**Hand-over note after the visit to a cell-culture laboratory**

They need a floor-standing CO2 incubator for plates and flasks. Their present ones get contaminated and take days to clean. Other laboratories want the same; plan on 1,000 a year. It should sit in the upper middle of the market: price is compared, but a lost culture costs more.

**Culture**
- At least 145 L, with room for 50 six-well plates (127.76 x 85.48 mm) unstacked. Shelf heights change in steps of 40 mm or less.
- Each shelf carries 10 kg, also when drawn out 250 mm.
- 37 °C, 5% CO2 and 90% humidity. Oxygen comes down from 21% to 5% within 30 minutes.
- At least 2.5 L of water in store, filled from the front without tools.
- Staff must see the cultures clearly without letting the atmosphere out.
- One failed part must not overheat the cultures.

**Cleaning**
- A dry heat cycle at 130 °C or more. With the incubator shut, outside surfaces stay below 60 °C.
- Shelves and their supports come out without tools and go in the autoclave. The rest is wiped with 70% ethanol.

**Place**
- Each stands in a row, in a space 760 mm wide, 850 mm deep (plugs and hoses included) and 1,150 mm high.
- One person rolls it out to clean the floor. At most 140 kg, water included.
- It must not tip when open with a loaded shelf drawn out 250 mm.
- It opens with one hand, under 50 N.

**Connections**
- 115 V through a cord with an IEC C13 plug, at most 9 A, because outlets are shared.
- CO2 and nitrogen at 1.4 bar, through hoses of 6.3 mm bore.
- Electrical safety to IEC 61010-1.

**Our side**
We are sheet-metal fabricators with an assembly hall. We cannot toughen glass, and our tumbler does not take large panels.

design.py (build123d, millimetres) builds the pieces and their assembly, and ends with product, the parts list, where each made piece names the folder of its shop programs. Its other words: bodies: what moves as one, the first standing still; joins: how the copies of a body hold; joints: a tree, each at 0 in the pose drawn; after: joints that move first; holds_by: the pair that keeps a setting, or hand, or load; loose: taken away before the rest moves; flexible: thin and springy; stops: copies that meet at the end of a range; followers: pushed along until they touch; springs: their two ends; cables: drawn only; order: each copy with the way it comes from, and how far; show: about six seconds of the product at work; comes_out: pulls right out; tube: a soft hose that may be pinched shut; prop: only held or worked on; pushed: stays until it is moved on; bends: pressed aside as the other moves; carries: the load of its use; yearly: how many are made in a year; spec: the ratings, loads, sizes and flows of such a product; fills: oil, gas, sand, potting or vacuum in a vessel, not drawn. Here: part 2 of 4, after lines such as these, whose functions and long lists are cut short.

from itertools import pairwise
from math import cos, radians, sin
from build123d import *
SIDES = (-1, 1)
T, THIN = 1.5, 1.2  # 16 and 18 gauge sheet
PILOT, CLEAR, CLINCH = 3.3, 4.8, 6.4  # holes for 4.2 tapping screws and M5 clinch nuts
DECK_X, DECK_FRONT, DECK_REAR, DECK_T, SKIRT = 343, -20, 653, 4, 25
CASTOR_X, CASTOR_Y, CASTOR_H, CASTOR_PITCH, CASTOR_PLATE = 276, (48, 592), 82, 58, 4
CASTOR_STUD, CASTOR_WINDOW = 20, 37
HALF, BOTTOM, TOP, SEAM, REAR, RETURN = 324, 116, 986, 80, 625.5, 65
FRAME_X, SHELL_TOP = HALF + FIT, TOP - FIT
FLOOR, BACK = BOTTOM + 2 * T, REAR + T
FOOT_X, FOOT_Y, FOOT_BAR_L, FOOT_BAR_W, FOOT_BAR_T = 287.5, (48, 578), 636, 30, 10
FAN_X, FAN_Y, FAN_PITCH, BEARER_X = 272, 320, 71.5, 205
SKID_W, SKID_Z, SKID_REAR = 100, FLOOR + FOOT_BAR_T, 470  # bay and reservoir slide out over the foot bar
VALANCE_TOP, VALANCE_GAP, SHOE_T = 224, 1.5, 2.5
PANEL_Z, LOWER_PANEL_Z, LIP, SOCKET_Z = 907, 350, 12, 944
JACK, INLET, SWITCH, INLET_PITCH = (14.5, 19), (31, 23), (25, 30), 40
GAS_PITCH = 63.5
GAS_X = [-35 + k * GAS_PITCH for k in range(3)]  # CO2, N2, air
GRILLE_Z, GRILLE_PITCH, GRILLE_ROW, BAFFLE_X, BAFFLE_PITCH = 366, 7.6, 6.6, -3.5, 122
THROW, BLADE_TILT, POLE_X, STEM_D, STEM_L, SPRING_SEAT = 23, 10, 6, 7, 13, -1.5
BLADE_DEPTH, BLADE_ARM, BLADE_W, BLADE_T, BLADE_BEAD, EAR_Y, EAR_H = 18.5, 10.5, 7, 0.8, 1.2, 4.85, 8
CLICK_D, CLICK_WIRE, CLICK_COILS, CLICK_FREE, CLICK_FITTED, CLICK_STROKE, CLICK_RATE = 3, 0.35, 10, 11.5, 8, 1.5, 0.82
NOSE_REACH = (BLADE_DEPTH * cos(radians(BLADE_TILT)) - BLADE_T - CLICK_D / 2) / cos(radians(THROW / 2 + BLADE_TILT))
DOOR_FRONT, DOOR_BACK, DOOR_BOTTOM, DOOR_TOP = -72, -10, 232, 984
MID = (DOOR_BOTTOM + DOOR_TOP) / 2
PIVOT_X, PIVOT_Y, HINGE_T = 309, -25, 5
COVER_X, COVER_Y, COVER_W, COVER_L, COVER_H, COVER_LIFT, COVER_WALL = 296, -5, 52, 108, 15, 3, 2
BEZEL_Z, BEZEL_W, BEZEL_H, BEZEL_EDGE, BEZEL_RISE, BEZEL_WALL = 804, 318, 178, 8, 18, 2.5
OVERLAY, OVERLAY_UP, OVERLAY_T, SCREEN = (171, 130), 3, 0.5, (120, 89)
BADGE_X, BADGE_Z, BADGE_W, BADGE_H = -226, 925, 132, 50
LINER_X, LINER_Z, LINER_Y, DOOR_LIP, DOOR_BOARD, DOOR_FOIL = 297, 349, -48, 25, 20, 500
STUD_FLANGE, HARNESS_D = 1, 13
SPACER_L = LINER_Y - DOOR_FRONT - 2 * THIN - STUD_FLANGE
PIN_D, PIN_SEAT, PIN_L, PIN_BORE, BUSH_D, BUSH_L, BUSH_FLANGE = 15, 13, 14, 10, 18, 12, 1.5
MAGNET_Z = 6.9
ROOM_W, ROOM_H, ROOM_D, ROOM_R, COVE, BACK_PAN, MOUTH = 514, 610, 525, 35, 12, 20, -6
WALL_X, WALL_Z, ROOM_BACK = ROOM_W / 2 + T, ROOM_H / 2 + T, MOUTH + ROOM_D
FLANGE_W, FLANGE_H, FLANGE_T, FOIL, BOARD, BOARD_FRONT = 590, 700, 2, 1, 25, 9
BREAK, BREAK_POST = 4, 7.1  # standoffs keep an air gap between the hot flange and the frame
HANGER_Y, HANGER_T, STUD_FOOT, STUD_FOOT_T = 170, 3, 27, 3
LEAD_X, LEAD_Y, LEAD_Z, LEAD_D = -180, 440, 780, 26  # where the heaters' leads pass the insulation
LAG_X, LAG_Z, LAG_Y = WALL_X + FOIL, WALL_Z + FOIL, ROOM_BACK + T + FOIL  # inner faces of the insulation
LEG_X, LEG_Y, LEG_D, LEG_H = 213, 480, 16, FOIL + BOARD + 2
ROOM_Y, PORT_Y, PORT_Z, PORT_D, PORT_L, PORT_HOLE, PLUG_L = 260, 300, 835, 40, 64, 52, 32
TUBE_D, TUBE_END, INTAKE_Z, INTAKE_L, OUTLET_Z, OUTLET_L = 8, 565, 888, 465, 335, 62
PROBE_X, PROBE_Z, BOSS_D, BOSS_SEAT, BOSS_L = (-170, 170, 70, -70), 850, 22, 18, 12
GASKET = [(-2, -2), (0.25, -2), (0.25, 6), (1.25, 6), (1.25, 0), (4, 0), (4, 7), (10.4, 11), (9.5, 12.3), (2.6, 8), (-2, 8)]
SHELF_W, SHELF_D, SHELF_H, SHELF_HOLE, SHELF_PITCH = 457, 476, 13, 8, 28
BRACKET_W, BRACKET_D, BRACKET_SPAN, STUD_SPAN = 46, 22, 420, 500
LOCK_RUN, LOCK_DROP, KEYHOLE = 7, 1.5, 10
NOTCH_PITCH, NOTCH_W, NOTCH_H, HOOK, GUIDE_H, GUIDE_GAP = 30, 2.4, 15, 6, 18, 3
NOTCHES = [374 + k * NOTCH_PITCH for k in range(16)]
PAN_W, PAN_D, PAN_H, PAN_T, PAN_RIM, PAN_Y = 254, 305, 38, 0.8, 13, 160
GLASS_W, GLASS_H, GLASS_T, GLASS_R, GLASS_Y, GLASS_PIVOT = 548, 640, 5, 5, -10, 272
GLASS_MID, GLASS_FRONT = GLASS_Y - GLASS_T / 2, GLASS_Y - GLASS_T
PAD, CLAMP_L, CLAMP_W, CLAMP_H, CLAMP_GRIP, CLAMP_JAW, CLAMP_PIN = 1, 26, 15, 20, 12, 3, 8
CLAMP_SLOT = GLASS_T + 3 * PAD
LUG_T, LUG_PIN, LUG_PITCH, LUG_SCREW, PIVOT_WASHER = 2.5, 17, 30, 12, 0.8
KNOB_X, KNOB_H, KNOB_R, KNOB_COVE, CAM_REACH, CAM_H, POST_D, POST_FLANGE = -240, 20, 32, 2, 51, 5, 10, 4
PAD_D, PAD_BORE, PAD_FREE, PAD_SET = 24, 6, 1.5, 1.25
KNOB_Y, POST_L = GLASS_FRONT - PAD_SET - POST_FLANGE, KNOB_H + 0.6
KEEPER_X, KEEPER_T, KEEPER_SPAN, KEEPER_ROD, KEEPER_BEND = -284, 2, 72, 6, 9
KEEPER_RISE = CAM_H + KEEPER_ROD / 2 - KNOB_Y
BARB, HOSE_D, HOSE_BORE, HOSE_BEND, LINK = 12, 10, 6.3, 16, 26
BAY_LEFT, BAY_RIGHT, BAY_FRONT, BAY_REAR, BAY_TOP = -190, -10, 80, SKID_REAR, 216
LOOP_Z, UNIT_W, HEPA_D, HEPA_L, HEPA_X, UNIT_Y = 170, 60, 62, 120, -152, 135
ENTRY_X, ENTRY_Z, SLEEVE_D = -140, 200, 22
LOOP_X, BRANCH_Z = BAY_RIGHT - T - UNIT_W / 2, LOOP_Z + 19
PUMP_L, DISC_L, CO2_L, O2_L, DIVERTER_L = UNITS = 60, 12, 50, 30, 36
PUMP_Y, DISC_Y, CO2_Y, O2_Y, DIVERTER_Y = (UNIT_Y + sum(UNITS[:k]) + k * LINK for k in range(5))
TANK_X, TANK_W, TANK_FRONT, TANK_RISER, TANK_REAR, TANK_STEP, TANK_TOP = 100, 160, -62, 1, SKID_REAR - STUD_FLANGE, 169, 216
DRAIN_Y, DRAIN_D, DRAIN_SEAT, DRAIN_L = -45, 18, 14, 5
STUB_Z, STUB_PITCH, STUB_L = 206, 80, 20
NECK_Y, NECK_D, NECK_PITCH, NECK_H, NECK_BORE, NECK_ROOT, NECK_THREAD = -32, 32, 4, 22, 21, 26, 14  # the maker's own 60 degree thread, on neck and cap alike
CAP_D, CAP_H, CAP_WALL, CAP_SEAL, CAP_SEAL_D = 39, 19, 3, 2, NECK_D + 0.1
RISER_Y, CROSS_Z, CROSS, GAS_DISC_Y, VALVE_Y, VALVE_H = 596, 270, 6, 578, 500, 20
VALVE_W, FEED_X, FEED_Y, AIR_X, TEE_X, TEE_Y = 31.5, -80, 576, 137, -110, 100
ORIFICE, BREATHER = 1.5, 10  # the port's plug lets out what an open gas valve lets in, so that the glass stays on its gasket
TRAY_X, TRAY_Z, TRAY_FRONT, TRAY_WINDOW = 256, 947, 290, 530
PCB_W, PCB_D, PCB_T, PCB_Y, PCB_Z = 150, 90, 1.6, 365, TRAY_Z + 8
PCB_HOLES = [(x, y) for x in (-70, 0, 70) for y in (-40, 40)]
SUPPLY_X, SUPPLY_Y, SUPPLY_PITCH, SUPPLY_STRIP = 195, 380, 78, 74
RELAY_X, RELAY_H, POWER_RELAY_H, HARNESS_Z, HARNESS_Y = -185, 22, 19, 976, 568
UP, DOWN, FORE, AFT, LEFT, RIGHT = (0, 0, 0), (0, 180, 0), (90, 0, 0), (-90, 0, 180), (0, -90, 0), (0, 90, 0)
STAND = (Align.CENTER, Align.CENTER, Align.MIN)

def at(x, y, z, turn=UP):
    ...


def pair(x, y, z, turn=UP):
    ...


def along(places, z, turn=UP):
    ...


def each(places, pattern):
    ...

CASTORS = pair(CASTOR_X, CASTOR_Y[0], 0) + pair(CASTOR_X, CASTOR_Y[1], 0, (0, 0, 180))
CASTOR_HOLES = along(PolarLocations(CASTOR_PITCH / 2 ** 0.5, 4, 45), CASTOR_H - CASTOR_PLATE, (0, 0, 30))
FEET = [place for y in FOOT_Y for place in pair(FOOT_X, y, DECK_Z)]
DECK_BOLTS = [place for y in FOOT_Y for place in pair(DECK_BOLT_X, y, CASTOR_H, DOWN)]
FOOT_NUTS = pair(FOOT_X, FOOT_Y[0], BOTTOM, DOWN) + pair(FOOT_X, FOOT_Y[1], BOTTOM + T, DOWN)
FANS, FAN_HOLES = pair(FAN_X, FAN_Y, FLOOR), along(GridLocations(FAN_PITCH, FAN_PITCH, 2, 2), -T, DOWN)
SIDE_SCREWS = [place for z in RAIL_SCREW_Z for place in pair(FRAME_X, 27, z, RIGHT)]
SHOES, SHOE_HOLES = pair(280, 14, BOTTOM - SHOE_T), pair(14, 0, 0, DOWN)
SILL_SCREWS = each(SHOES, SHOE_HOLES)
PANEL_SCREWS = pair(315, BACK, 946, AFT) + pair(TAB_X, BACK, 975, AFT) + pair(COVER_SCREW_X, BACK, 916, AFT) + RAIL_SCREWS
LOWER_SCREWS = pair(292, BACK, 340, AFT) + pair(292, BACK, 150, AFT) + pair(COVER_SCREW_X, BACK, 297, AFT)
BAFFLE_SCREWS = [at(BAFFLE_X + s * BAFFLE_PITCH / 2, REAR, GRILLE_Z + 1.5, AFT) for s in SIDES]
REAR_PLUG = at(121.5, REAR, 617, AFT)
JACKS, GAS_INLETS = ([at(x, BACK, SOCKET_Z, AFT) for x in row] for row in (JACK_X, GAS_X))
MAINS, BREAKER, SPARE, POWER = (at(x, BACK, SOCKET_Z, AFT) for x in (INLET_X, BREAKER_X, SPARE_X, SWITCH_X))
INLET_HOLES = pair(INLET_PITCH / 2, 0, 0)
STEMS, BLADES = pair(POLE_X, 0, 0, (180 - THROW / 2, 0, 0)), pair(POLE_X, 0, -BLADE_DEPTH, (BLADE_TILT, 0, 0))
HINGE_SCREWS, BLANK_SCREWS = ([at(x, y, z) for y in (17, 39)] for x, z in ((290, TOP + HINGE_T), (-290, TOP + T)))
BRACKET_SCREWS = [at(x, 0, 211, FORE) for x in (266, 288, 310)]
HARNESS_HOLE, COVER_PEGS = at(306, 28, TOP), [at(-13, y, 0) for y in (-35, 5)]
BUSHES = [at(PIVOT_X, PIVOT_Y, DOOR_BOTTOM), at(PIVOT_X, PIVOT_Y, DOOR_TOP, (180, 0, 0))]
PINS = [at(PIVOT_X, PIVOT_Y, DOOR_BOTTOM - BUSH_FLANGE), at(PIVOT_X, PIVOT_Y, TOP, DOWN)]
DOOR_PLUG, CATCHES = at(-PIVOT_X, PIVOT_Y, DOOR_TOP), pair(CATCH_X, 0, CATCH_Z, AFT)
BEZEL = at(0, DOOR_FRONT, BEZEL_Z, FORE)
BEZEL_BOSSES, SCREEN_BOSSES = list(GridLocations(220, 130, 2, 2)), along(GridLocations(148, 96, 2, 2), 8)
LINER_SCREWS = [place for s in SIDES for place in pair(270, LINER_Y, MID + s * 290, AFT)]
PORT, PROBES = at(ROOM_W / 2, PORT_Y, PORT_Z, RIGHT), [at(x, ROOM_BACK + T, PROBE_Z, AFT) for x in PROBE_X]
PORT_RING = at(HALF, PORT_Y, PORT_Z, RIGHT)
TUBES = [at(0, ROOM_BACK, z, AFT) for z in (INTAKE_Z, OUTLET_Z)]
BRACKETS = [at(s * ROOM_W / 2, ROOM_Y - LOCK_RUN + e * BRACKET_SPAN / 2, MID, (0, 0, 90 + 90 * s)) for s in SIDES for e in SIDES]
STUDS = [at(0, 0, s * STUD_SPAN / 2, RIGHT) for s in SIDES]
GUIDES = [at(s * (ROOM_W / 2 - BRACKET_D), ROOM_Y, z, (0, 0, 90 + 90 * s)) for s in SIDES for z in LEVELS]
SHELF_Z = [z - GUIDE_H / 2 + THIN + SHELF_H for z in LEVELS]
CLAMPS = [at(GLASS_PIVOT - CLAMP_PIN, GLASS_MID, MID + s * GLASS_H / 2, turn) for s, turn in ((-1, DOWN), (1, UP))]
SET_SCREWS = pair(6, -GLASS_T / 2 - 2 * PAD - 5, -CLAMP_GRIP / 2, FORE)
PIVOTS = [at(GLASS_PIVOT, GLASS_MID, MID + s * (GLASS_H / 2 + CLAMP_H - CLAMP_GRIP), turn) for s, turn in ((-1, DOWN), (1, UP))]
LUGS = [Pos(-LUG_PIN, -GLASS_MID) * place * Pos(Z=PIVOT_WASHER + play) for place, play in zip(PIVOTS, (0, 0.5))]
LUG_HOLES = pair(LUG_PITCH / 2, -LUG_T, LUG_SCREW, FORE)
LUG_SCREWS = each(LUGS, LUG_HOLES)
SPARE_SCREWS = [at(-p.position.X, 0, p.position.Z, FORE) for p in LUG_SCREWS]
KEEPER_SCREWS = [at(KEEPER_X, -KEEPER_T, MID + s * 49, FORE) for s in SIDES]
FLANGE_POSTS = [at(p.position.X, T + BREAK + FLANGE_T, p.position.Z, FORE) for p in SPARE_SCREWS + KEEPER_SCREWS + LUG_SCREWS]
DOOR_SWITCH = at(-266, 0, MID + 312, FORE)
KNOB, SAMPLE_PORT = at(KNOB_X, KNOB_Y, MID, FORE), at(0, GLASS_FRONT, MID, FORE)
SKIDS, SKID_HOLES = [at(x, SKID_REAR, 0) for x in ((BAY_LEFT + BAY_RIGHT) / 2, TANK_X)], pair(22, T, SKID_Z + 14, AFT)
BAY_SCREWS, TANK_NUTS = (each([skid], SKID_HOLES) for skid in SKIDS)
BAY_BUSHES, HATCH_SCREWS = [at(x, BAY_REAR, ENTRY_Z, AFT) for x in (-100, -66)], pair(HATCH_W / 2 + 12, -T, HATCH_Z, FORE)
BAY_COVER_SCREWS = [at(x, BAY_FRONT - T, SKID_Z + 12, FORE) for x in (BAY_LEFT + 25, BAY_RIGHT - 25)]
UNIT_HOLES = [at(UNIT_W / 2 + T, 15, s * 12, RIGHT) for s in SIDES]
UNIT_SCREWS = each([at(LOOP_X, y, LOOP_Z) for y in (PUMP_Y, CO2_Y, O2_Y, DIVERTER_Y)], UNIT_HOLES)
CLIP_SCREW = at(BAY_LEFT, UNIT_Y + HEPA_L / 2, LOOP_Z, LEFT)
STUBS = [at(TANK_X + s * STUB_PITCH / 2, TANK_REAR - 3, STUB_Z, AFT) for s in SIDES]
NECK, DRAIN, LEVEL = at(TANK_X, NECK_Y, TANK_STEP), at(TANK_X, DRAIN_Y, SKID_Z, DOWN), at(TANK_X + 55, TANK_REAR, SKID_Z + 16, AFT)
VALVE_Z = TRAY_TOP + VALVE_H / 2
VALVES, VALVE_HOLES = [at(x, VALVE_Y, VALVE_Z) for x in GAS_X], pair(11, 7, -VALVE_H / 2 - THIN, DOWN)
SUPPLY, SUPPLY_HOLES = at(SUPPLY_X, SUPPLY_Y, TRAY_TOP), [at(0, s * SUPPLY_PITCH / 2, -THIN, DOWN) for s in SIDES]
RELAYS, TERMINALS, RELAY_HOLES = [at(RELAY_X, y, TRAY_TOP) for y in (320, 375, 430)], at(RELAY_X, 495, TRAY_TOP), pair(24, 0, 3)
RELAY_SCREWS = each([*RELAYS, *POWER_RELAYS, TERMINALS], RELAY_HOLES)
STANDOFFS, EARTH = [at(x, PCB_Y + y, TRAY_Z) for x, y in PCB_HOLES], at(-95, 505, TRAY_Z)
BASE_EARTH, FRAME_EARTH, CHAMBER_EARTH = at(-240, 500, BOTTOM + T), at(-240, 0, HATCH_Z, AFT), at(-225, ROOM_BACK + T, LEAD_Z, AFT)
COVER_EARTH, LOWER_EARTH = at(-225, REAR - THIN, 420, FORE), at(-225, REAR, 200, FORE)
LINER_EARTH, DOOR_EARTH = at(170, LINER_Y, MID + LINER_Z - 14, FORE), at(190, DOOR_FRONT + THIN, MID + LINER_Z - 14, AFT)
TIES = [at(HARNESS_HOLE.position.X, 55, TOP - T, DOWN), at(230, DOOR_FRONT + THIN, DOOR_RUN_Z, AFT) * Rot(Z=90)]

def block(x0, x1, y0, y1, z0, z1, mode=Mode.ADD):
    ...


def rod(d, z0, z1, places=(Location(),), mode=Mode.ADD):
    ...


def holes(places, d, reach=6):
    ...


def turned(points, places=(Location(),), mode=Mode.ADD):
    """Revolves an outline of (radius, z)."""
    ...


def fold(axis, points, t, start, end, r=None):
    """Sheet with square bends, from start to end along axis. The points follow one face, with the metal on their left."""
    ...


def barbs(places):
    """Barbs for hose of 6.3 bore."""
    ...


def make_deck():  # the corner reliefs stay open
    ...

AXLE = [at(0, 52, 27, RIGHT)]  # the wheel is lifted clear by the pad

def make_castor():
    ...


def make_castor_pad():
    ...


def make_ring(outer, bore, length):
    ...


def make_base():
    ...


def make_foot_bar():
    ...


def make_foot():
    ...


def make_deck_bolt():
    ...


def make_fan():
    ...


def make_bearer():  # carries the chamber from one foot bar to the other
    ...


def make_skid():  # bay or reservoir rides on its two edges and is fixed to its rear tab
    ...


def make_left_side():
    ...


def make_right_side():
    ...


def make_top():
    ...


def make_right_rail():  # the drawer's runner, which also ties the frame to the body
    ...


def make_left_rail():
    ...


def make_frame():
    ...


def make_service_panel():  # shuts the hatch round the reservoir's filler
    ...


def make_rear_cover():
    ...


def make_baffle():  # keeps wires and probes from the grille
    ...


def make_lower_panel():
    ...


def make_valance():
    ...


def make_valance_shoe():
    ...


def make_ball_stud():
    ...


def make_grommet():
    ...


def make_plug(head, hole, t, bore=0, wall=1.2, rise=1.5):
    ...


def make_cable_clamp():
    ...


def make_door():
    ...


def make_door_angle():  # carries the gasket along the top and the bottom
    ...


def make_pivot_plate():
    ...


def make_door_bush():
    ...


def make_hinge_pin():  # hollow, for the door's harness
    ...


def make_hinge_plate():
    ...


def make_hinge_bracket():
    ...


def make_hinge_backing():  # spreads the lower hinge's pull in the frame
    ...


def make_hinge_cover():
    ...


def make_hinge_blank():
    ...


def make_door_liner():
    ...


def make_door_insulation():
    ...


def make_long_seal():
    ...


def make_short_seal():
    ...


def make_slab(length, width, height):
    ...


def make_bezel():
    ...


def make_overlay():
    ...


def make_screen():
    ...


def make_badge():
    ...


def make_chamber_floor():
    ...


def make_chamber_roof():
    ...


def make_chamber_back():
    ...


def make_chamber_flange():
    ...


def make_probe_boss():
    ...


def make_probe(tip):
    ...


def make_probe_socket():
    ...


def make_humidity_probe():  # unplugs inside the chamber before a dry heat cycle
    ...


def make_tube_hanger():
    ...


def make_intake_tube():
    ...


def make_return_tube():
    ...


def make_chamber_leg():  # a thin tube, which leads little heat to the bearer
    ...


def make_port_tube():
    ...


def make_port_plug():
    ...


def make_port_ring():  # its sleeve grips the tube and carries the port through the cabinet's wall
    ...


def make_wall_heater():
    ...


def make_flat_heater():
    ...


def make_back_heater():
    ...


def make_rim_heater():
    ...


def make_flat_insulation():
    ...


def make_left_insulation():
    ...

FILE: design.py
def make_right_insulation():
    with BuildPart() as board:
        block(LAG_X, LAG_X + BOARD, BOARD_FRONT, LAG_Y, MID - LAG_Z, MID + LAG_Z)
        holes([at(LAG_X, LEAD_Y, MID, RIGHT)], LEAD_D, 40)
        holes([PORT], PORT_D + 4, 40)
    return board.part


def make_back_insulation():
    with BuildPart() as board:
        block(-LAG_X - BOARD, LAG_X + BOARD, LAG_Y, LAG_Y + BOARD, MID - LAG_Z - BOARD, MID + LAG_Z + BOARD)
        holes([*PROBES, *TUBES, CHAMBER_EARTH, at(LEAD_X, LAG_Y, LEAD_Z, AFT)], LEAD_D, 40)
    return board.part


def round_mouth(section):
    """Sweeps a section of (outward, forward) round the chamber's mouth."""
    with BuildPart() as ring:
        with BuildSketch(mode=Mode.PRIVATE) as mouth:
            RectangleRounded(ROOM_W, ROOM_H, ROOM_R)
        with BuildSketch(Plane.XZ.shift_origin((ROOM_W / 2, 0, 0))):
            Polygon(*section, align=None)
        sweep(path=mouth.wire())
    return ring.part


def make_inner_gasket():
    return round_mouth(GASKET)


# Shelves and pan
def make_shelf_stud():
    with BuildPart() as stud:
        rod(STUD_FOOT, 0, STUD_FOOT_T)  # spreads the shelves' moment in the wall
        rod(10, 0, BRACKET_D - THIN - 0.2)
        rod(5, 0, BRACKET_D + 0.2)
        rod(8, BRACKET_D + 0.2, BRACKET_D + 2.2)
        chamfer(stud.edges().sort_by(Axis.Z)[-1], 0.5)
    return stud.part


def make_wall_bracket():
    y, keyway = BRACKET_W / 2, [Vector(0, -0.2), Vector(0, -LOCK_DROP), Vector(LOCK_RUN, -LOCK_DROP), Vector(LOCK_RUN, -KEYHOLE)]
    with BuildSketch() as notch:  # a tall way in, and a low run to a seat at each side, for either wall
        with Locations((0, (LOCK_DROP + NOTCH_H) / 2)):
            Rectangle(NOTCH_W, NOTCH_H - LOCK_DROP)
        with Locations((0, LOCK_DROP + HOOK / 2 + 0.2)):
            Rectangle(2 * LOCK_RUN + NOTCH_W, HOOK + 0.4)
        with Locations((-LOCK_RUN, LOCK_DROP), (LOCK_RUN, LOCK_DROP)):
            Rectangle(NOTCH_W, 2 * LOCK_DROP)
    with BuildSketch() as keyhole:
        for a, b in pairwise(keyway):
            with Locations((a + b) / 2):
                SlotCenterToCenter((b - a).length, 5.4, rotation=90 * (a.X == b.X))
        with Locations(keyway[-1]):
            Circle(4.5)
    with BuildPart() as bracket:
        fold("z", [(0, -y), (BRACKET_D, -y), (BRACKET_D, y), (0, y)], THIN, -STUD_SPAN / 2 - KEYHOLE - 9, STUD_SPAN / 2 + 9)
        with BuildSketch(Plane.YZ):
            with Locations(*[(0, z - MID) for z in NOTCHES]):
                add(notch.sketch)
            with Locations(*[(0, s * STUD_SPAN / 2) for s in SIDES]):
                add(keyhole.sketch)
        extrude(amount=BRACKET_D, mode=Mode.SUBTRACT)
    return bracket.part


def make_guide():
    """A channel whose ends hook into the brackets; x = 0 is their face and z = 0 the foot of their slots."""
    x, y, z = GUIDE_GAP, (BRACKET_SPAN + THIN) / 2, GUIDE_H / 2
    with BuildPart() as guide:
        fold("y", [(x + 9, z), (x, z), (x, -z), (x + 16, -z)], THIN, 8 - y, y - 8)
        fold("z", [(-HOOK, -y), (x + THIN, -y), (x + THIN, y), (-HOOK, y)], THIN, -HOOK, HOOK)
        block(-THIN - 0.2, 0.1, -y, y, -z, 0, Mode.SUBTRACT)
    return guide.part


def make_shelf():
    x, y, t = SHELF_W / 2, SHELF_D / 2, THIN
    with BuildPart() as shelf:
        fold("y", [(x, -SHELF_H), (x, 0), (-x, 0), (-x, -SHELF_H)], t, 2 * t - y, y - 4 * t)
        fold("x", [(0, 0), (-y, 0), (-y, -SHELF_H)], t, 2 * t - x, x - 2 * t)
        fold("x", [(y - t, SHELF_H), (y - t, 0), (0, 0)], t, 12 - x, x - 12)
        holes(GridLocations(SHELF_PITCH, SHELF_PITCH, 15, 16), SHELF_HOLE)
    return shelf.part


def pan_form(grow):
    """The inside of the pan under a flat plate, grown outward."""
    with BuildPart() as form:
        with BuildSketch(Plane.XY.offset(PAN_H - grow)):
            RectangleRounded(PAN_W - 2 * (PAN_RIM - grow), PAN_D - 2 * (PAN_RIM - grow), 32 + grow)
        extrude(amount=PAN_T - PAN_H, taper=5)
        with Locations((0, 0, PAN_H - grow)):
            Box(PAN_W + 120, PAN_D + 120, 20, align=STAND)
        fillet(form.edges().group_by(Axis.Z)[0], 10 + grow)
        fillet(form.faces().filter_by(Axis.Z).sort_by(Axis.Z)[1].inner_wires()[0].edges(), 6 - grow)
    return form.part


def make_water_pan():
    outside, inside = pan_form(PAN_T), pan_form(0)
    with BuildPart() as pan:
        with BuildSketch():
            RectangleRounded(PAN_W, PAN_D, 32 + PAN_RIM)
        extrude(amount=PAN_H + 1)
        add(outside, mode=Mode.INTERSECT)
        add(inside, mode=Mode.SUBTRACT)
    return pan.part


def make_culture_plate():  # SBS plate with six wells
    with BuildPart() as plate:
        for length, width, height in ((127.76, 85.48, 2.41), (124, 82, 14.35)):
            with BuildSketch():
                RectangleRounded(length, width, 3)
            extrude(amount=height)
        rod(35, 1.5, 15, GridLocations(39.1, 39.1, 3, 2), Mode.SUBTRACT)
    return plate.part


# Glass door
GLASS_HOLES = [(KNOB_X, 8), (0, 8)]


def make_glass():
    with BuildPart() as glass:
        with BuildSketch():
            RectangleRounded(GLASS_W, GLASS_H, GLASS_R)
        extrude(amount=GLASS_T)
        for x, d in GLASS_HOLES:
            holes([at(x, 0, 0)], d)
    return glass.part


def make_glass_clamp():
    """Straddles the pane's edge, which is z = 0; either end takes the pivot pin."""
    y = GLASS_T / 2 + PAD
    with BuildPart() as clamp:
        block(-CLAMP_L / 2, CLAMP_L / 2, y + CLAMP_JAW - CLAMP_W, y + CLAMP_JAW, -CLAMP_GRIP, CLAMP_H - CLAMP_GRIP)
        block(-CLAMP_L, CLAMP_L, y - CLAMP_SLOT, y, -CLAMP_GRIP, PAD, Mode.SUBTRACT)
        holes(pair(CLAMP_PIN, 0, 5), 4)
        holes(SET_SCREWS, 4)
    return clamp.part


def make_clamp_liner():
    y = GLASS_T / 2
    with BuildPart() as liner:
        block(-CLAMP_L / 2, CLAMP_L / 2, -y - PAD, y + PAD, -CLAMP_GRIP, PAD)
        block(-CLAMP_L, CLAMP_L, 0.15 - y, y - 0.15, -CLAMP_GRIP, 0, Mode.SUBTRACT)
    return liner.part


def make_clamp_shim():
    return make_slab(CLAMP_L - 2, CLAMP_GRIP, PAD)


def make_glass_lug():
    with BuildPart() as lug:
        fold("x", [(GLASS_MID - 6, 0), (0, 0), (0, LUG_SCREW + 5.5)], LUG_T, -LUG_PIN - 6, LUG_PIN + 6)
        fillet(lug.edges().filter_by(Axis.Z).group_by(Axis.Y)[0] + lug.edges().filter_by(Axis.Y).group_by(Axis.Z)[-1], 4)
        holes(pair(LUG_PIN, GLASS_MID, 0), 4.2)
        holes(LUG_HOLES, 4.5)
    return lug.part


def make_knob():
    """A disc with a ramped lobe toward -x, under a hollow grip."""
    nose = 20
    with BuildPart() as knob:
        Cone(KNOB_R, KNOB_R - 0.2, CAM_H, align=STAND)
        with Locations((nose - CAM_REACH, 0)):
            Cone(nose, nose - 0.2, CAM_H, align=STAND)
        ramp = [(KNOB_R + 1, 0), (KNOB_R + 1, CAM_H / 2), (14, CAM_H / 2), (4, CAM_H)]
        with BuildSketch(Plane.YZ):
            Polygon(*ramp, *[(-u, v) for u, v in ramp[::-1]], align=None)
        extrude(amount=CAM_REACH + 1, both=True, mode=Mode.INTERSECT)
        with BuildSketch():
            RectangleRounded(56, 19, 5)
        extrude(amount=KNOB_H, taper=2)
        fillet(knob.edges(Select.NEW), KNOB_COVE)
        fillet(knob.edges().group_by(Axis.Z)[-1], 1)
        with BuildSketch():
            with Locations((-16.5, 0), (16.5, 0)):
                RectangleRounded(16, 12, KNOB_COVE + 1)
        extrude(amount=KNOB_H - 3, taper=2, mode=Mode.SUBTRACT)
        fillet(knob.edges(Select.LAST).group_by(Axis.Z)[-1], KNOB_COVE)
        Cone(POST_D / 2 + 0.05, POST_D / 2 + 0.25, KNOB_H, align=STAND, mode=Mode.SUBTRACT)
    return knob.part


def make_knob_post():
    with BuildPart() as post:
        rod(POST_D - 0.1, 0, POST_L)
        chamfer(post.edges().sort_by(Axis.Z)[-1], 0.3)
        rod(PAD_D, -POST_FLANGE, 0)
        Hole(2.6)
    return post.part


def make_glass_pad():
    return make_ring(PAD_D, PAD_BORE, PAD_FREE)


def make_keeper_plate():
    with BuildPart() as plate:
        with BuildSketch(at(KEEPER_X, 0, MID, FORE)):
            RectangleRounded(16, 114, 2)
        extrude(amount=KEEPER_T)
        holes(KEEPER_SCREWS, 4.5)
        holes([at(KEEPER_X, 0, MID + s * KEEPER_SPAN / 2, FORE) for s in SIDES], KEEPER_ROD + 0.1)
    return plate.part


def make_keeper():
    y = KEEPER_SPAN / 2
    with BuildPart() as keeper:
        with BuildLine():
            FilletPolyline((0, -y, 0), (0, -y, KEEPER_RISE), (0, y, KEEPER_RISE), (0, y, 0), radius=KEEPER_BEND)
        with BuildSketch(at(0, -y, 0)):
            Circle(KEEPER_ROD / 2)
        sweep()
    return keeper.part


def make_sample_port():
    with BuildPart() as port:
        turned([(0, -19), (3, -19), (3, 0), (7, 0), (7, 4), (4, 4), (4, 8), (5, 8), (5, 17), (0, 17)])
    return port.part


def make_door_switch():
    with BuildPart() as switch:
        turned([(0, -20), (4.6, -20), (4.6, -5), (5.4, -T), (5, -T), (5, 0), (6.5, 0), (6.5, 3), (2.5, 3), (2.5, -GLASS_Y), (0, -GLASS_Y)])
    return switch.part


# Air loop and reservoir
def make_sensor_bay():
    hoses = (ENTRY_X, ENTRY_Z), (TEE_X, LOOP_Z), (LOOP_X, LOOP_Z), (LOOP_X, BRANCH_Z)
    with BuildPart() as bay:
        fold("y", [(BAY_LEFT, BAY_TOP), (BAY_LEFT, SKID_Z), (BAY_RIGHT, SKID_Z), (BAY_RIGHT, BAY_TOP)], T, BAY_FRONT + 2 * T, BAY_REAR - 2 * T)
        fold("x", [(BAY_FRONT, SKID_Z + 21), (BAY_FRONT, SKID_Z), (BAY_REAR, SKID_Z), (BAY_REAR, BAY_TOP)], T, BAY_LEFT + 2 * T, BAY_RIGHT - 2 * T)
        holes([at(x, BAY_REAR, z, AFT) for x, z in hoses] + BAY_BUSHES, 13)
        holes(BAY_SCREWS, PILOT)
        holes(BAY_COVER_SCREWS, CLINCH)
        holes([*UNIT_SCREWS, CLIP_SCREW], 4.5)
    return bay.part


def make_bay_cover():
    with BuildPart() as cover:
        fold("x", [(BAY_REAR, BAY_TOP + T), (BAY_FRONT - T, BAY_TOP + T), (BAY_FRONT - T, SKID_Z + 2)], T, BAY_LEFT - 2, BAY_RIGHT + 2)
        holes(BAY_COVER_SCREWS, 5.5)
    return cover.part


def in_line(length):
    """A barb at each end of a unit that lies along y, and the passage between them."""
    barbs([at(0, 0, 0, FORE), at(0, length, 0, AFT)])
    rod(4, -1, length + 1, [at(0, 0, 0, AFT)], Mode.SUBTRACT)


def make_unit(length, can, branch=0):
    """Pump, sensor or valve: a ported body, with its motor, cell or coil in a can at the side."""
    with BuildPart() as unit:
        block(-16, UNIT_W / 2, 0, length, -20, 26)
        fillet(unit.edges().filter_by(Axis.X), 3)
        rod(can, 16, 46, [at(0, length / 2, 3, LEFT)])
        in_line(length)
        if branch:
            barbs([at(0, length, branch, AFT)])
            rod(4, -10, 1, [at(0, length, branch, AFT)], Mode.SUBTRACT)
            rod(5, -3, branch + 3, [at(0, length - 10, 0)], Mode.SUBTRACT)
        holes(UNIT_HOLES, 4, 11)
    return unit.part


def make_filter(d, length):
    with BuildPart() as capsule:
        rod(d, 0, length, [at(0, 0, 0, AFT)])
        fillet(capsule.edges().filter_by(GeomType.CIRCLE), 4)
        in_line(length)
    return capsule.part


def make_filter_clip():
    x = BAY_LEFT + T - HEPA_X
    with BuildPart() as clip:
        rod(HEPA_D + 4, -10, 10, [at(0, 0, 0, AFT)])
        block(x, x + 8, -10, 10, -10, 10)
        holes([at(0, 0, 0, AFT)], HEPA_D, 10)
        block(-HEPA_D, HEPA_D, -10, 10, 14, HEPA_D, Mode.SUBTRACT)  # the capsule snaps out upward
        holes([at(x, 0, 0, LEFT)], 4, 8)
    return clip.part


def make_fitting(*turns):
    ports = [at(0, 0, 0, turn) for turn in turns]
    with BuildPart() as fitting:
        Box(2 * CROSS, 2 * CROSS, 2 * CROSS)
        barbs(along(ports, CROSS))
        rod(4, 0, CROSS, ports, Mode.SUBTRACT)
        Box(5, 5, 5, mode=Mode.SUBTRACT)
    return fitting.part


def make_hose(*points, outer=HOSE_D, bore=HOSE_BORE):
    with BuildPart() as hose:
        with BuildLine():
            FilletPolyline(*points, radius=HOSE_BEND)
        with BuildSketch(Plane(points[0], z_dir=Vector(points[1]) - Vector(points[0]))):
            Circle(outer / 2)
            Circle(bore / 2, mode=Mode.SUBTRACT)
        sweep()
    return hose.part


def make_hose_clamp():
    with BuildPart() as clamp:
        rod(HOSE_D + 0.6, -2.5, 2.5)
        block(4, 7.5, -2, 2, -2.5, 2.5)
        Hole(HOSE_D / 2 - 0.3)
    return clamp.part


def make_tank_top():
    x, z = TANK_W / 2 - THIN, SKID_Z + THIN
    steps = [(TANK_REAR, z), (TANK_REAR, TANK_TOP), (TANK_RISER, TANK_TOP), (TANK_RISER, TANK_STEP), (TANK_FRONT, TANK_STEP), (TANK_FRONT, z)]
    with BuildPart() as top:
        fold("x", steps, THIN, TANK_X - x, TANK_X + x)
        holes([NECK], NECK_ROOT - 1.9)
        holes(STUBS, TUBE_D + 0.1)
        holes([LEVEL], BOSS_SEAT + 0.1)
    return top.part


def make_tank_floor():
    x0, x1 = TANK_X - TANK_W / 2, TANK_X + TANK_W / 2
    with BuildPart() as floor:
        fold("y", [(x0, TANK_TOP), (x0, SKID_Z), (x1, SKID_Z), (x1, TANK_TOP)], THIN, TANK_FRONT, TANK_REAR)
        block(x0, x1, TANK_FRONT, TANK_RISER, TANK_STEP, TANK_TOP, Mode.SUBTRACT)
        fillet(floor.edges().filter_by(Axis.X).group_by(Axis.Z)[-2].group_by(Axis.Y)[-1], THIN)
        holes([DRAIN], DRAIN_SEAT + 0.1)
    return floor.part


def make_drain_boss():  # flush with the reservoir's floor
    with BuildPart() as boss:
        rod(DRAIN_D, 0, DRAIN_L)
        rod(DRAIN_SEAT, -THIN, 0)
        Hole(5)  # M10 x 1
    return boss.part


def make_drain_plug():
    with BuildPart() as plug:
        rod(DRAIN_D, 0, 5)
        rod(10, -6, 0)
    return plug.part


def make_tank_stub():
    return make_ring(TUBE_D, TUBE_D - 2, STUB_L)


def make_tank_neck():
    with BuildPart() as neck:
        rod(NECK_D, NECK_H - NECK_THREAD, NECK_H)
        chamfer(neck.edges().sort_by(Axis.Z)[-1], 2)
        rod(NECK_ROOT, 0, NECK_H)
        rod(NECK_ROOT - 2, -THIN, 0)
        Hole(NECK_BORE / 2)
    return neck.part


def make_tank_cap():
    with BuildPart() as cap:
        Cone(CAP_D / 2, CAP_D / 2 - 0.4, CAP_H, align=STAND)
        fillet(cap.edges().sort_by(Axis.Z)[-1], 1.5)
        with PolarLocations(CAP_D / 2 - 2, 12):  # grip ribs
            Cone(2.8, 2.4, CAP_H - 2, align=STAND)
        rod(CAP_D + 2, 0, 2)
        rod(NECK_D, 0, CAP_H - CAP_WALL, mode=Mode.SUBTRACT)
    return cap.part


def make_cap_seal():
    return make_ring(CAP_SEAL_D, 0, CAP_SEAL)


# Electronics drawer
def make_rear_panel():
    with BuildPart() as panel:
        fold("x", [(REAR, SHELL_TOP), (REAR, PANEL_Z - 1), (BACK + LIP, PANEL_Z - 1)], T, 1 - HALF, HALF - 1)
        fillet(panel.edges().filter_by(Axis.Z).group_by(Axis.Y)[-1], 5)
        for places, size in ((JACKS, JACK), ([MAINS], INLET), ([POWER], SWITCH)):
            with Locations(*places):
                Box(size[0] + 0.2, size[1] + 0.2, 4 * T, mode=Mode.SUBTRACT)
        holes([*GAS_INLETS, BREAKER, SPARE], 10.2)
        holes(each([MAINS], INLET_HOLES), 3.4)
        holes(PANEL_SCREWS, CLEAR)
    return panel.part


def make_tray():
    x, arm = TRAY_X, TRAY_X - 34
    with BuildPart() as tray:
        fold("y", [(-x, TRAY_Z + 14), (-x, TRAY_Z), (x, TRAY_Z), (x, TRAY_Z + 14)], THIN, TRAY_FRONT, REAR - 8)
        fold("x", [(TRAY_FRONT, TRAY_Z), (REAR, TRAY_Z), (REAR, TRAY_Z + 20)], THIN, 5 - x, x - 5)
        block(-arm, arm, TRAY_WINDOW, REAR, TRAY_Z, TOP, Mode.SUBTRACT)
        holes(STANDOFFS, 4.2)
        holes([EARTH], 4)
        holes(RELAY_SCREWS, PILOT)
        holes(each(VALVES, VALVE_HOLES) + each([SUPPLY], SUPPLY_HOLES), 3.4)
    return tray.part


def make_control_board():
    with BuildPart() as board:
        Box(PCB_W, PCB_D, PCB_T, align=STAND)
        with Locations(*PCB_HOLES):
            Hole(1.6)
    return board.part


def make_supply():
    with BuildPart() as supply:
        Box(97, 159, 30, align=STAND)
        block(-50, 50, SUPPLY_STRIP - 8, SUPPLY_STRIP + 8, 16, 30, Mode.SUBTRACT)  # terminal strip
        holes(SUPPLY_HOLES, 3, 8)
    return supply.part


def make_module(depth, height=RELAY_H):  # relay or terminal block
    with BuildPart() as module:
        Box(58, depth, 3, align=STAND)
        Box(38, depth, height, align=STAND)
        holes(RELAY_HOLES, CLEAR)
    return module.part


def make_valve():  # inlet behind, outlet gallery across, coil in front
    axis = [at(0, 0, 0, AFT)]
    with BuildPart() as valve:
        Box(VALVE_W, 24, VALVE_H)
        rod(VALVE_H - 1, -44, 0, axis)
        barbs([at(0, 12, 0, AFT), *pair(VALVE_W / 2, 0, 0, RIGHT)])
        holes([at(0, 0, 0, RIGHT)], 4, VALVE_W)
        turned([(0, -30), (4.5, -30), (4.5, 4), (ORIFICE / 2, 4), (ORIFICE / 2, 12), (0, 12)], axis, Mode.SUBTRACT)
        holes(VALVE_HOLES, 3, 8)
    return valve.part


def make_plunger():
    with BuildPart() as plunger:
        rod(8.9, -28, -5)
        rod(4.5, -5, 4)
    return plunger.part


def make_end_cap():
    with BuildPart() as cap:
        rod(HOSE_D, 0, BARB + 3)
        rod(HOSE_BORE, 0, BARB + 1, mode=Mode.SUBTRACT)
    return cap.part


def make_gas_inlet():  # bulkhead union, M10 x 1, for 6.3 hose
    depth = BACK - GAS_DISC_Y - DISC_L - LINK
    with BuildPart() as union:
        with BuildSketch():
            RegularPolygon(6, 6, major_radius=False)
        extrude(amount=4)
        rod(10, -depth, 0)
        barbs([at(0, 0, 4), at(0, 0, -depth, DOWN)])
        Hole(2)
    return union.part


def snap_in(size, depth, rim, proud):
    """A panel part's body, its rim and the two catches behind the panel."""
    x, y = size[0] / 2, size[1] / 2
    block(-x, x, -y, y, -depth, 0)
    block(-x - rim, x + rim, -y - rim, y + rim, 0, proud)
    with BuildSketch(Plane.YZ) as catches:
        Polygon((-y - 0.6, -T), (-y, -T - 5), (y, -T - 5), (y + 0.6, -T), align=None)
    extrude(catches.sketch, 3, both=True)


def make_jack():  # modular socket, 11.9 wide
    with BuildPart() as jack:
        snap_in(JACK, 20, 1, 5)
        block(-5.95, 5.95, -2, 6, -9, 5, Mode.SUBTRACT)
        block(-3, 3, -5, -2, -9, 5, Mode.SUBTRACT)
    return jack.part


def make_inlet():  # IEC C14
    with BuildPart() as inlet:
        with Locations((0, 0, -20)):
            Box(*INLET, 22, align=STAND)
        block(-24, 24, -7, 7, -T - 5, -T)
        holes(INLET_HOLES, 3.2, 8)
        with BuildSketch(Plane.XY.offset(2)):
            Polygon((-12.2, 8.2), (-12.2, -3.5), (-7.5, -8.2), (7.5, -8.2), (12.2, -3.5), (12.2, 8.2), align=None)
        extrude(amount=-17, mode=Mode.SUBTRACT)
        for x, y, tip in ((-7, 2, -3), (7, 2, -3), (0, -2, 0)):
            block(x - 1, x + 1, y - 2, y + 2, -27, tip)
    return inlet.part


def make_breaker():
    with BuildPart() as breaker:
        block(-7, 7, -12, 12, -32, -T)
        rod(10, -T, 5)
        rod(6, 5, 9)
    return breaker.part


def make_switch():  # its terminals are drawn as one with the case
    half, floor, tip = STEM_D / 2 + 0.3, -22.5, -BLADE_DEPTH - BLADE_ARM * sin(radians(BLADE_TILT))
    with BuildPart() as switch:
        snap_in(SWITCH, 24, 1.8, 2.5)
        block(-10.7, 10.7, -13, 13, -8, 3, Mode.SUBTRACT)
        holes([at(0, 0, 0, RIGHT)], 3.1, 12)
        with Locations(*pair(POLE_X, 0, 0)):  # a cell for each pole
            block(-half, half, -13, 13, floor, 0, Mode.SUBTRACT)
            block(-half, half, -1, 1, floor, -BLADE_DEPTH - 0.25)  # the load terminal's saddle
            for s in SIDES:
                block(-half, half, s * (BLADE_ARM - 1.5), s * 13, floor, tip)  # the supply's contact, and the rest opposite
        holes([at(x, 0, -BLADE_DEPTH, RIGHT) for x in (-POLE_X, POLE_X)], BLADE_BEAD + 0.05, half)
    return switch.part


def make_rocker():
    with BuildPart() as rocker:
        with BuildSketch(Plane.YZ):
            Polygon((-12, -3.5), (0, -4), (10.5, -8), (12, 3), (0, 4.5), (-11, 8), align=None)
        extrude(amount=10.5, both=True)
        rod(3, -11.8, 11.8, [at(0, 0, 0, RIGHT)])
        rod(STEM_D, 0, STEM_L, STEMS)  # guides for the springs and plungers
        rod(CLICK_D + 0.1, SPRING_SEAT, STEM_L, STEMS, Mode.SUBTRACT)
    return rocker.part


def make_rocker_plunger():
    shank = NOSE_REACH - SPRING_SEAT - CLICK_FITTED
    with BuildPart() as plunger:
        rod(CLICK_D, 0, shank)
        with Locations((0, 0, shank)):
            Sphere(CLICK_D / 2)
    return plunger.part


def make_contact_blade():  # it rocks on a bead; the rocker's stem forces it over by the ears if it sticks
    x = BLADE_W / 2
    with BuildPart() as blade:
        block(-x, x, -BLADE_ARM, BLADE_ARM, 0, BLADE_T)
        rod(BLADE_BEAD, -x, x, [at(0, 0, 0, RIGHT)])
        for s in SIDES:
            block(-x, x, s * EAR_Y, s * (EAR_Y + BLADE_T), 0, EAR_H)
    return blade.part


# Standard parts
HEADS = {2.9: (5.5, 2.4), 3: (5.6, 2.4), 4: (8, 3.1), 4.2: (8, 3.5), 5: (9.5, 3.7)}


def make_screw(d, length):
    head, height = HEADS[d]
    with BuildPart() as screw:
        rod(head, 0, height)
        fillet(screw.edges().sort_by(Axis.Z)[-1], d * 0.4)
        rod(d, -length, 0)
        with BuildSketch(Plane.XY.offset(height)):
            Rectangle(d * 0.9, d / 5)
            Rectangle(d / 5, d * 0.9)
        extrude(amount=-height / 2, mode=Mode.SUBTRACT)
    return screw.part


def make_set_screw():
    with BuildPart() as screw:
        rod(4, -5, 0)
        with BuildSketch():
            RegularPolygon(1, 6, major_radius=False)
        extrude(amount=-2, mode=Mode.SUBTRACT)
    return screw.part


def make_nut(d, flats, height):
    with BuildPart() as nut:
        with BuildSketch():
            RegularPolygon(flats / 2, 6, major_radius=False)
            Circle(d / 2, mode=Mode.SUBTRACT)
        extrude(amount=height)
    return nut.part


def make_weld_stud(length):
    with BuildPart() as stud:
        rod(13, 0, STUD_FLANGE)
        rod(4, STUD_FLANGE, length)
    return stud.part


def make_dome_nut():
    hexagon = make_nut(5, 8, 4)
    with BuildPart() as nut:
        rod(7.6, 4, 10)
        fillet(nut.edges().sort_by(Axis.Z)[-1], 3.6)
        rod(5, 4, 6, mode=Mode.SUBTRACT)
        add(hexagon)
    return nut.part


def make_clinch_nut():
    with BuildPart() as nut:
        rod(8.7, 0, 2)
        rod(CLINCH, -0.9, 0)
        Hole(2.5)
    return nut.part


def copies(piece, places):
    return [place * piece for place in places]


STUB_X, STUB_Y = [p.position.X for p in STUBS], TANK_REAR - 3 + STUB_L - BARB
HOSE_Y, VALVE_OUT = TUBE_END - BARB, DIVERTER_Y + DIVERTER_L
LINKS = ([at(LOOP_X, y, LOOP_Z, FORE) for y in (DISC_Y, CO2_Y, O2_Y, DIVERTER_Y)] + [at(x, GAS_DISC_Y + DISC_L, SOCKET_Z, AFT) for x in GAS_X]
         + [at(GAS_X[0] + (GAS_PITCH - LINK) / 2, VALVE_Y, VALVE_Z, RIGHT)])
GAS_BARBS = [at(x, y, z, turn) for x in GAS_X for y, z, turn in (
    (GAS_DISC_Y + DISC_L + LINK, SOCKET_Z, FORE), (GAS_DISC_Y + DISC_L, SOCKET_Z, AFT), (GAS_DISC_Y, SOCKET_Z, FORE), (VALVE_Y + 12, VALVE_Z, AFT))]
# The intake falls to the bay in a warmed sleeve, and lies there in a loop that lets the capsule come out through the hatch
INTAKE_RUN = [(0, HOSE_Y, INTAKE_Z), (0, RISER_Y, INTAKE_Z), (0, RISER_Y, 600), (ENTRY_X, RISER_Y, 470), (ENTRY_X, RISER_Y, ENTRY_Z)]
INTAKE_LOOP = [(ENTRY_X, 290, ENTRY_Z), (ENTRY_X - 36, 290, ENTRY_Z), (ENTRY_X - 36, 440, ENTRY_Z), (HEPA_X, 440, LOOP_Z), (HEPA_X, UNIT_Y + HEPA_L, LOOP_Z)]
DRY_RUN, COUPLINGS = [(LOOP_X, RISER_Y, LOOP_Z), (LOOP_X, RISER_Y, CROSS_Z)], [(FEED_X, FEED_Y), (AIR_X, RISER_Y)]
SEAL = at(0, DOOR_BACK, MID, AFT)
LONG_SEALS, SHORT_SEALS = ([SEAL * Rot(Z=a + turn) * Pos(0, reach) for a in (0, 180)] for turn, reach in ((-90, LINER_X), (0, LINER_Z)))

CLINCH_NUTS = along(HINGE_SCREWS, -HINGE_T - T, DOWN) + along(BLANK_SCREWS, -2 * T, DOWN) + along(BAY_COVER_SCREWS + HATCH_SCREWS, -2 * T, DOWN)
THIN_EARTHS, THICK_EARTHS, WELDED_EARTHS = [EARTH, LINER_EARTH], [BASE_EARTH, FRAME_EARTH], [CHAMBER_EARTH, COVER_EARTH, LOWER_EARTH, DOOR_EARTH]
CAP_Z = NECK_H + CAP_SEAL - 0.3 + CAP_WALL - CAP_H

if __name__ == "__main__":
    here, tapping, m3, m4 = Location(), make_screw(4.2, 9.5), make_screw(3, 6), make_screw(4, 10)
    assembly = Compound(children=[
        here * make_deck(),  # Deck-1
        *copies(make_castor(), CASTORS),  # Castor
        *copies(make_castor_pad(), CASTORS),  # Castor pad
        *copies(make_ring(50, 8.1, 25), each(CASTORS, along(AXLE, -12.5))),  # Castor wheel
        *copies(make_ring(8, 0, CASTOR_STUD), each(CASTORS, along(CASTOR_HOLES, CASTOR_PLATE + DECK_T, DOWN))),  # Castor stud
        *copies(make_nut(8, 13, 9.2), each(CASTORS, along(CASTOR_HOLES, 0, DOWN))),  # Castor nut
        here * make_base(),  # Base-1
        *copies(make_foot_bar(), [at(0, y, FLOOR) for y in FOOT_Y]),  # Foot bar
        *copies(make_bearer(), [at(s * BEARER_X, sum(FOOT_Y) / 2, FLOOR, (0, 0, 90 - 90 * s)) for s in SIDES]),  # Bearer
        *copies(make_skid(), SKIDS),  # Skid
        here * make_left_side(),  # Left side-1
        here * make_right_side(),  # Right side-1
        here * make_left_rail(),  # Left rail-1
        here * make_right_rail(),  # Right rail-1
        here * make_top(),  # Top-1
        here * make_frame(),  # Frame-1
        here * make_hinge_backing(),  # Hinge backing-1
        *copies(make_clinch_nut(), CLINCH_NUTS),  # Clinch nut
        *copies(tapping, SIDE_SCREWS + SILL_SCREWS),  # Frame screw
        *copies(make_deck_bolt(), DECK_BOLTS),  # Deck bolt
        *copies(make_foot(), FEET),  # Foot
        *copies(make_nut(10, 16, 5), FOOT_NUTS),  # Foot nut
        *copies(make_fan(), FANS),  # Fan
        *copies(make_screw(5, 12), each(FANS, FAN_HOLES)),  # Fan screw
        *copies(tapping, BAY_SCREWS),  # Base screw
        here * make_service_panel(),  # Service panel-1
        here * make_rear_cover(),  # Rear cover-1
        at(BAFFLE_X, REAR - THIN, GRILLE_Z + 1.5) * make_baffle(),  # Baffle-1
        *copies(make_screw(2.9, 6.5), BAFFLE_SCREWS),  # Baffle screw
        REAR_PLUG * make_plug(29, 25, THIN),  # Rear plug-1
        here * make_lower_panel(),  # Lower panel-1
        *copies(tapping, PANEL_SCREWS + LOWER_SCREWS),  # Panel screw
        *copies(make_valance_shoe(), SHOES),  # Valance shoe
        here * make_valance(),  # Valance-1
        *copies(make_ball_stud(), CATCHES),  # Ball stud
        *copies(make_nut(4, 7, 3.2), along(CATCHES, -VALANCE_GAP - THIN, DOWN)),  # Ball stud nut
        *copies(make_grommet(), CATCHES),  # Catch grommet
        here * make_chamber_floor(),  # Chamber floor-1
        here * make_chamber_roof(),  # Chamber roof-1
        here * make_chamber_back(),  # Chamber back-1
        here * make_chamber_flange(),  # Chamber flange-1
        *copies(make_ring(BREAK_POST, 4, BREAK + FLANGE_T), FLANGE_POSTS),  # Flange standoff
        here * make_tube_hanger(),  # Tube hanger-1
        *copies(make_chamber_leg(), pair(LEG_X, LEG_Y, MID - WALL_Z, DOWN)),  # Chamber leg
        *copies(make_shelf_stud(), each(BRACKETS, STUDS)),  # Shelf stud
        at(0, TUBE_END, INTAKE_Z, FORE) * make_intake_tube(),  # Intake tube-1
        at(0, TUBE_END, OUTLET_Z, FORE) * make_return_tube(),  # Return tube-1
        PORT * make_port_tube(),  # Port tube-1
        PORT * at(0, 0, PORT_L + PLUG_L / 2, DOWN) * make_port_plug(),  # Port plug-1
        PORT_RING * make_port_ring(),  # Port ring-1
        *copies(make_probe_boss(), [*PROBES, LEVEL]),  # Probe boss
        *copies(make_probe(6), along(PROBES[:2], BOSS_L)),  # Temperature probe
        PROBES[2] * Pos(Z=BOSS_L) * make_probe_socket(),  # Probe socket-1
        PROBES[2] * Pos(Z=BOSS_L) * make_humidity_probe(),  # Humidity probe-1
        PROBES[3] * Pos(Z=BOSS_L) * make_probe(9),  # Cut-out-1
        *copies(make_wall_heater(), pair(WALL_X, ROOM_Y, MID, RIGHT)),  # Wall heater
        *copies(make_flat_heater(), [at(0, ROOM_Y, MID - WALL_Z, DOWN), at(0, ROOM_Y, MID + WALL_Z)]),  # Flat heater
        here * make_back_heater(),  # Back heater-1
        here * make_rim_heater(),  # Rim heater-1
        *copies(make_flat_insulation(), [at(0, 0, MID - LAG_Z - BOARD), at(0, 0, MID + LAG_Z)]),  # Flat insulation
        here * make_left_insulation(),  # Left insulation-1
        here * make_right_insulation(),  # Right insulation-1
        here * make_back_insulation(),  # Back insulation-1
        at(0, 0, MID, FORE) * make_inner_gasket(),  # Inner gasket-1
        DOOR_SWITCH * make_door_switch(),  # Door switch-1
        *copies(m4, SPARE_SCREWS + KEEPER_SCREWS + LUG_SCREWS),  # Flange screw
        *copies(make_wall_bracket(), BRACKETS),  # Wall bracket
        *copies(make_guide(), GUIDES),  # Guide
        *copies(make_shelf(), [at(0, ROOM_Y, z) for z in SHELF_Z]),  # Shelf
        at(0, PAN_Y, MID - ROOM_H / 2) * make_water_pan(),  # Water pan-1
        at(0, 110, SHELF_Z[2]) * make_culture_plate(),  # Culture plate-1
        at(0, GLASS_Y, MID, FORE) * make_glass(),  # Glass-1
        *copies(make_glass_clamp(), CLAMPS),  # Glass clamp
        *copies(make_clamp_liner(), CLAMPS),  # Clamp liner
        *copies(make_clamp_shim(), each(CLAMPS, [at(0, -GLASS_T / 2 - PAD, -CLAMP_GRIP / 2, FORE)])),  # Clamp shim
        *copies(make_set_screw(), each(CLAMPS, SET_SCREWS)),  # Set screw
        *copies(make_ring(4, 0, 12), along(PIVOTS, -6.5)),  # Pivot pin
        *copies(make_ring(9, 4.3, PIVOT_WASHER), PIVOTS),  # Pivot washer
        *copies(make_glass_lug(), LUGS),  # Glass lug
        KNOB * make_knob(),  # Knob-1
        KNOB * make_knob_post(),  # Knob post-1
        at(KNOB_X, GLASS_Y, MID, FORE) * make_ring(7.8, 5.2, GLASS_T),  # Knob sleeve-1
        *copies(make_glass_pad(), along([at(KNOB_X, GLASS_FRONT, MID, FORE), *[at(x, GLASS_Y, MID, AFT) for x, _ in GLASS_HOLES]], PAD_SET - PAD_FREE)),  # Glass pad
        KNOB * Pos(Z=KNOB_H) * make_ring(15, 10.2, 0.5),  # Wave washer-1
        *copies(make_ring(15, 5.3, 1.2), [KNOB * Pos(Z=POST_L), at(KNOB_X, GLASS_Y + PAD_SET, MID, AFT)]),  # Knob washer
        KNOB * Pos(Z=POST_L + 1.2) * make_screw(5, 40),  # Knob screw-1
        at(KNOB_X, GLASS_Y + PAD_SET + 1.2, MID, AFT) * make_dome_nut(),  # Knob nut-1
        here * make_keeper_plate(),  # Keeper plate-1
        at(KEEPER_X, 0, MID, FORE) * make_keeper(),  # Keeper-1
        SAMPLE_PORT * make_sample_port(),  # Sample port-1
        at(0, GLASS_Y + PAD_SET, MID, AFT) * make_nut(6, 14, 12),  # Sample port nut-1
        here * make_door(),  # Door-1
        *copies(make_door_angle(), [at(0, DOOR_BACK, DOOR_BOTTOM), at(0, DOOR_BACK, DOOR_TOP, DOWN)]),  # Door angle
        *copies(make_pivot_plate(), along(BUSHES, THIN)),  # Pivot plate
        *copies(make_door_bush(), BUSHES),  # Door bush
        DOOR_PLUG * make_plug(23, BUSH_D, THIN),  # Door plug-1
        *copies(make_weld_stud(8), along(LINER_SCREWS, -THIN - SPACER_L - STUD_FLANGE) + along(TANK_NUTS, -T - STUD_FLANGE)),  # Weld stud
        *copies(make_nut(4, 10, SPACER_L), along(LINER_SCREWS, -THIN, DOWN)),  # Door spacer
        here * make_door_insulation(),  # Door insulation-1
        at(0, LINER_Y - THIN, MID, FORE) * make_slab(DOOR_FOIL, DOOR_FOIL, FOIL),  # Door heater-1
        here * make_door_liner(),  # Door liner-1
        *copies(m4, LINER_SCREWS),  # Liner screw
        *copies(make_long_seal(), LONG_SEALS),  # Long seal
        *copies(make_short_seal(), SHORT_SEALS),  # Short seal
        *copies(make_slab(2 * LINER_Z + 28, 10, 3), each(LONG_SEALS, [at(0, 9, MAGNET_Z)])),  # Long magnet
        *copies(make_slab(2 * LINER_X + 8, 10, 3), each(SHORT_SEALS, [at(0, 9, MAGNET_Z)])),  # Short magnet
        BEZEL * make_bezel(),  # Bezel-1
        BEZEL * make_screen(),  # Touchscreen-1
        BEZEL * Pos(Z=BEZEL_RISE - OVERLAY_T) * make_overlay(),  # Overlay-1
        *copies(make_screw(2.9, 8), each([BEZEL], along(SCREEN_BOSSES, -1.6, DOWN))),  # Screen screw
        *copies(make_screw(2.9, 9.5), each([BEZEL], along(BEZEL_BOSSES, -THIN, DOWN))),  # Bezel screw
        at(BADGE_X, DOOR_FRONT, BADGE_Z, FORE) * make_badge(),  # Badge-1
        here * make_hinge_plate(),  # Hinge plate-1
        here * make_hinge_bracket(),  # Hinge bracket-1
        *copies(make_hinge_pin(), PINS),  # Hinge pin
        *copies(make_screw(5, 12), HINGE_SCREWS + BLANK_SCREWS + along(BRACKET_SCREWS, HINGE_T)),  # Hinge screw
        at(COVER_X, COVER_Y, TOP + COVER_LIFT) * make_hinge_cover(),  # Hinge cover-1
        here * make_hinge_blank(),  # Hinge blank-1
        HARNESS_HOLE * make_plug(HARNESS_D + 2.5, HARNESS_D, T, 10, rise=HINGE_T + 1),  # Harness bush-1
        at(PIVOT_X, PIVOT_Y, TOP + HINGE_T) * make_plug(14, PIN_BORE, HINGE_T + PIN_L, 8.5, 0.7),  # Pin bush-1
        *copies(make_cable_clamp(), TIES),  # Cable clamp
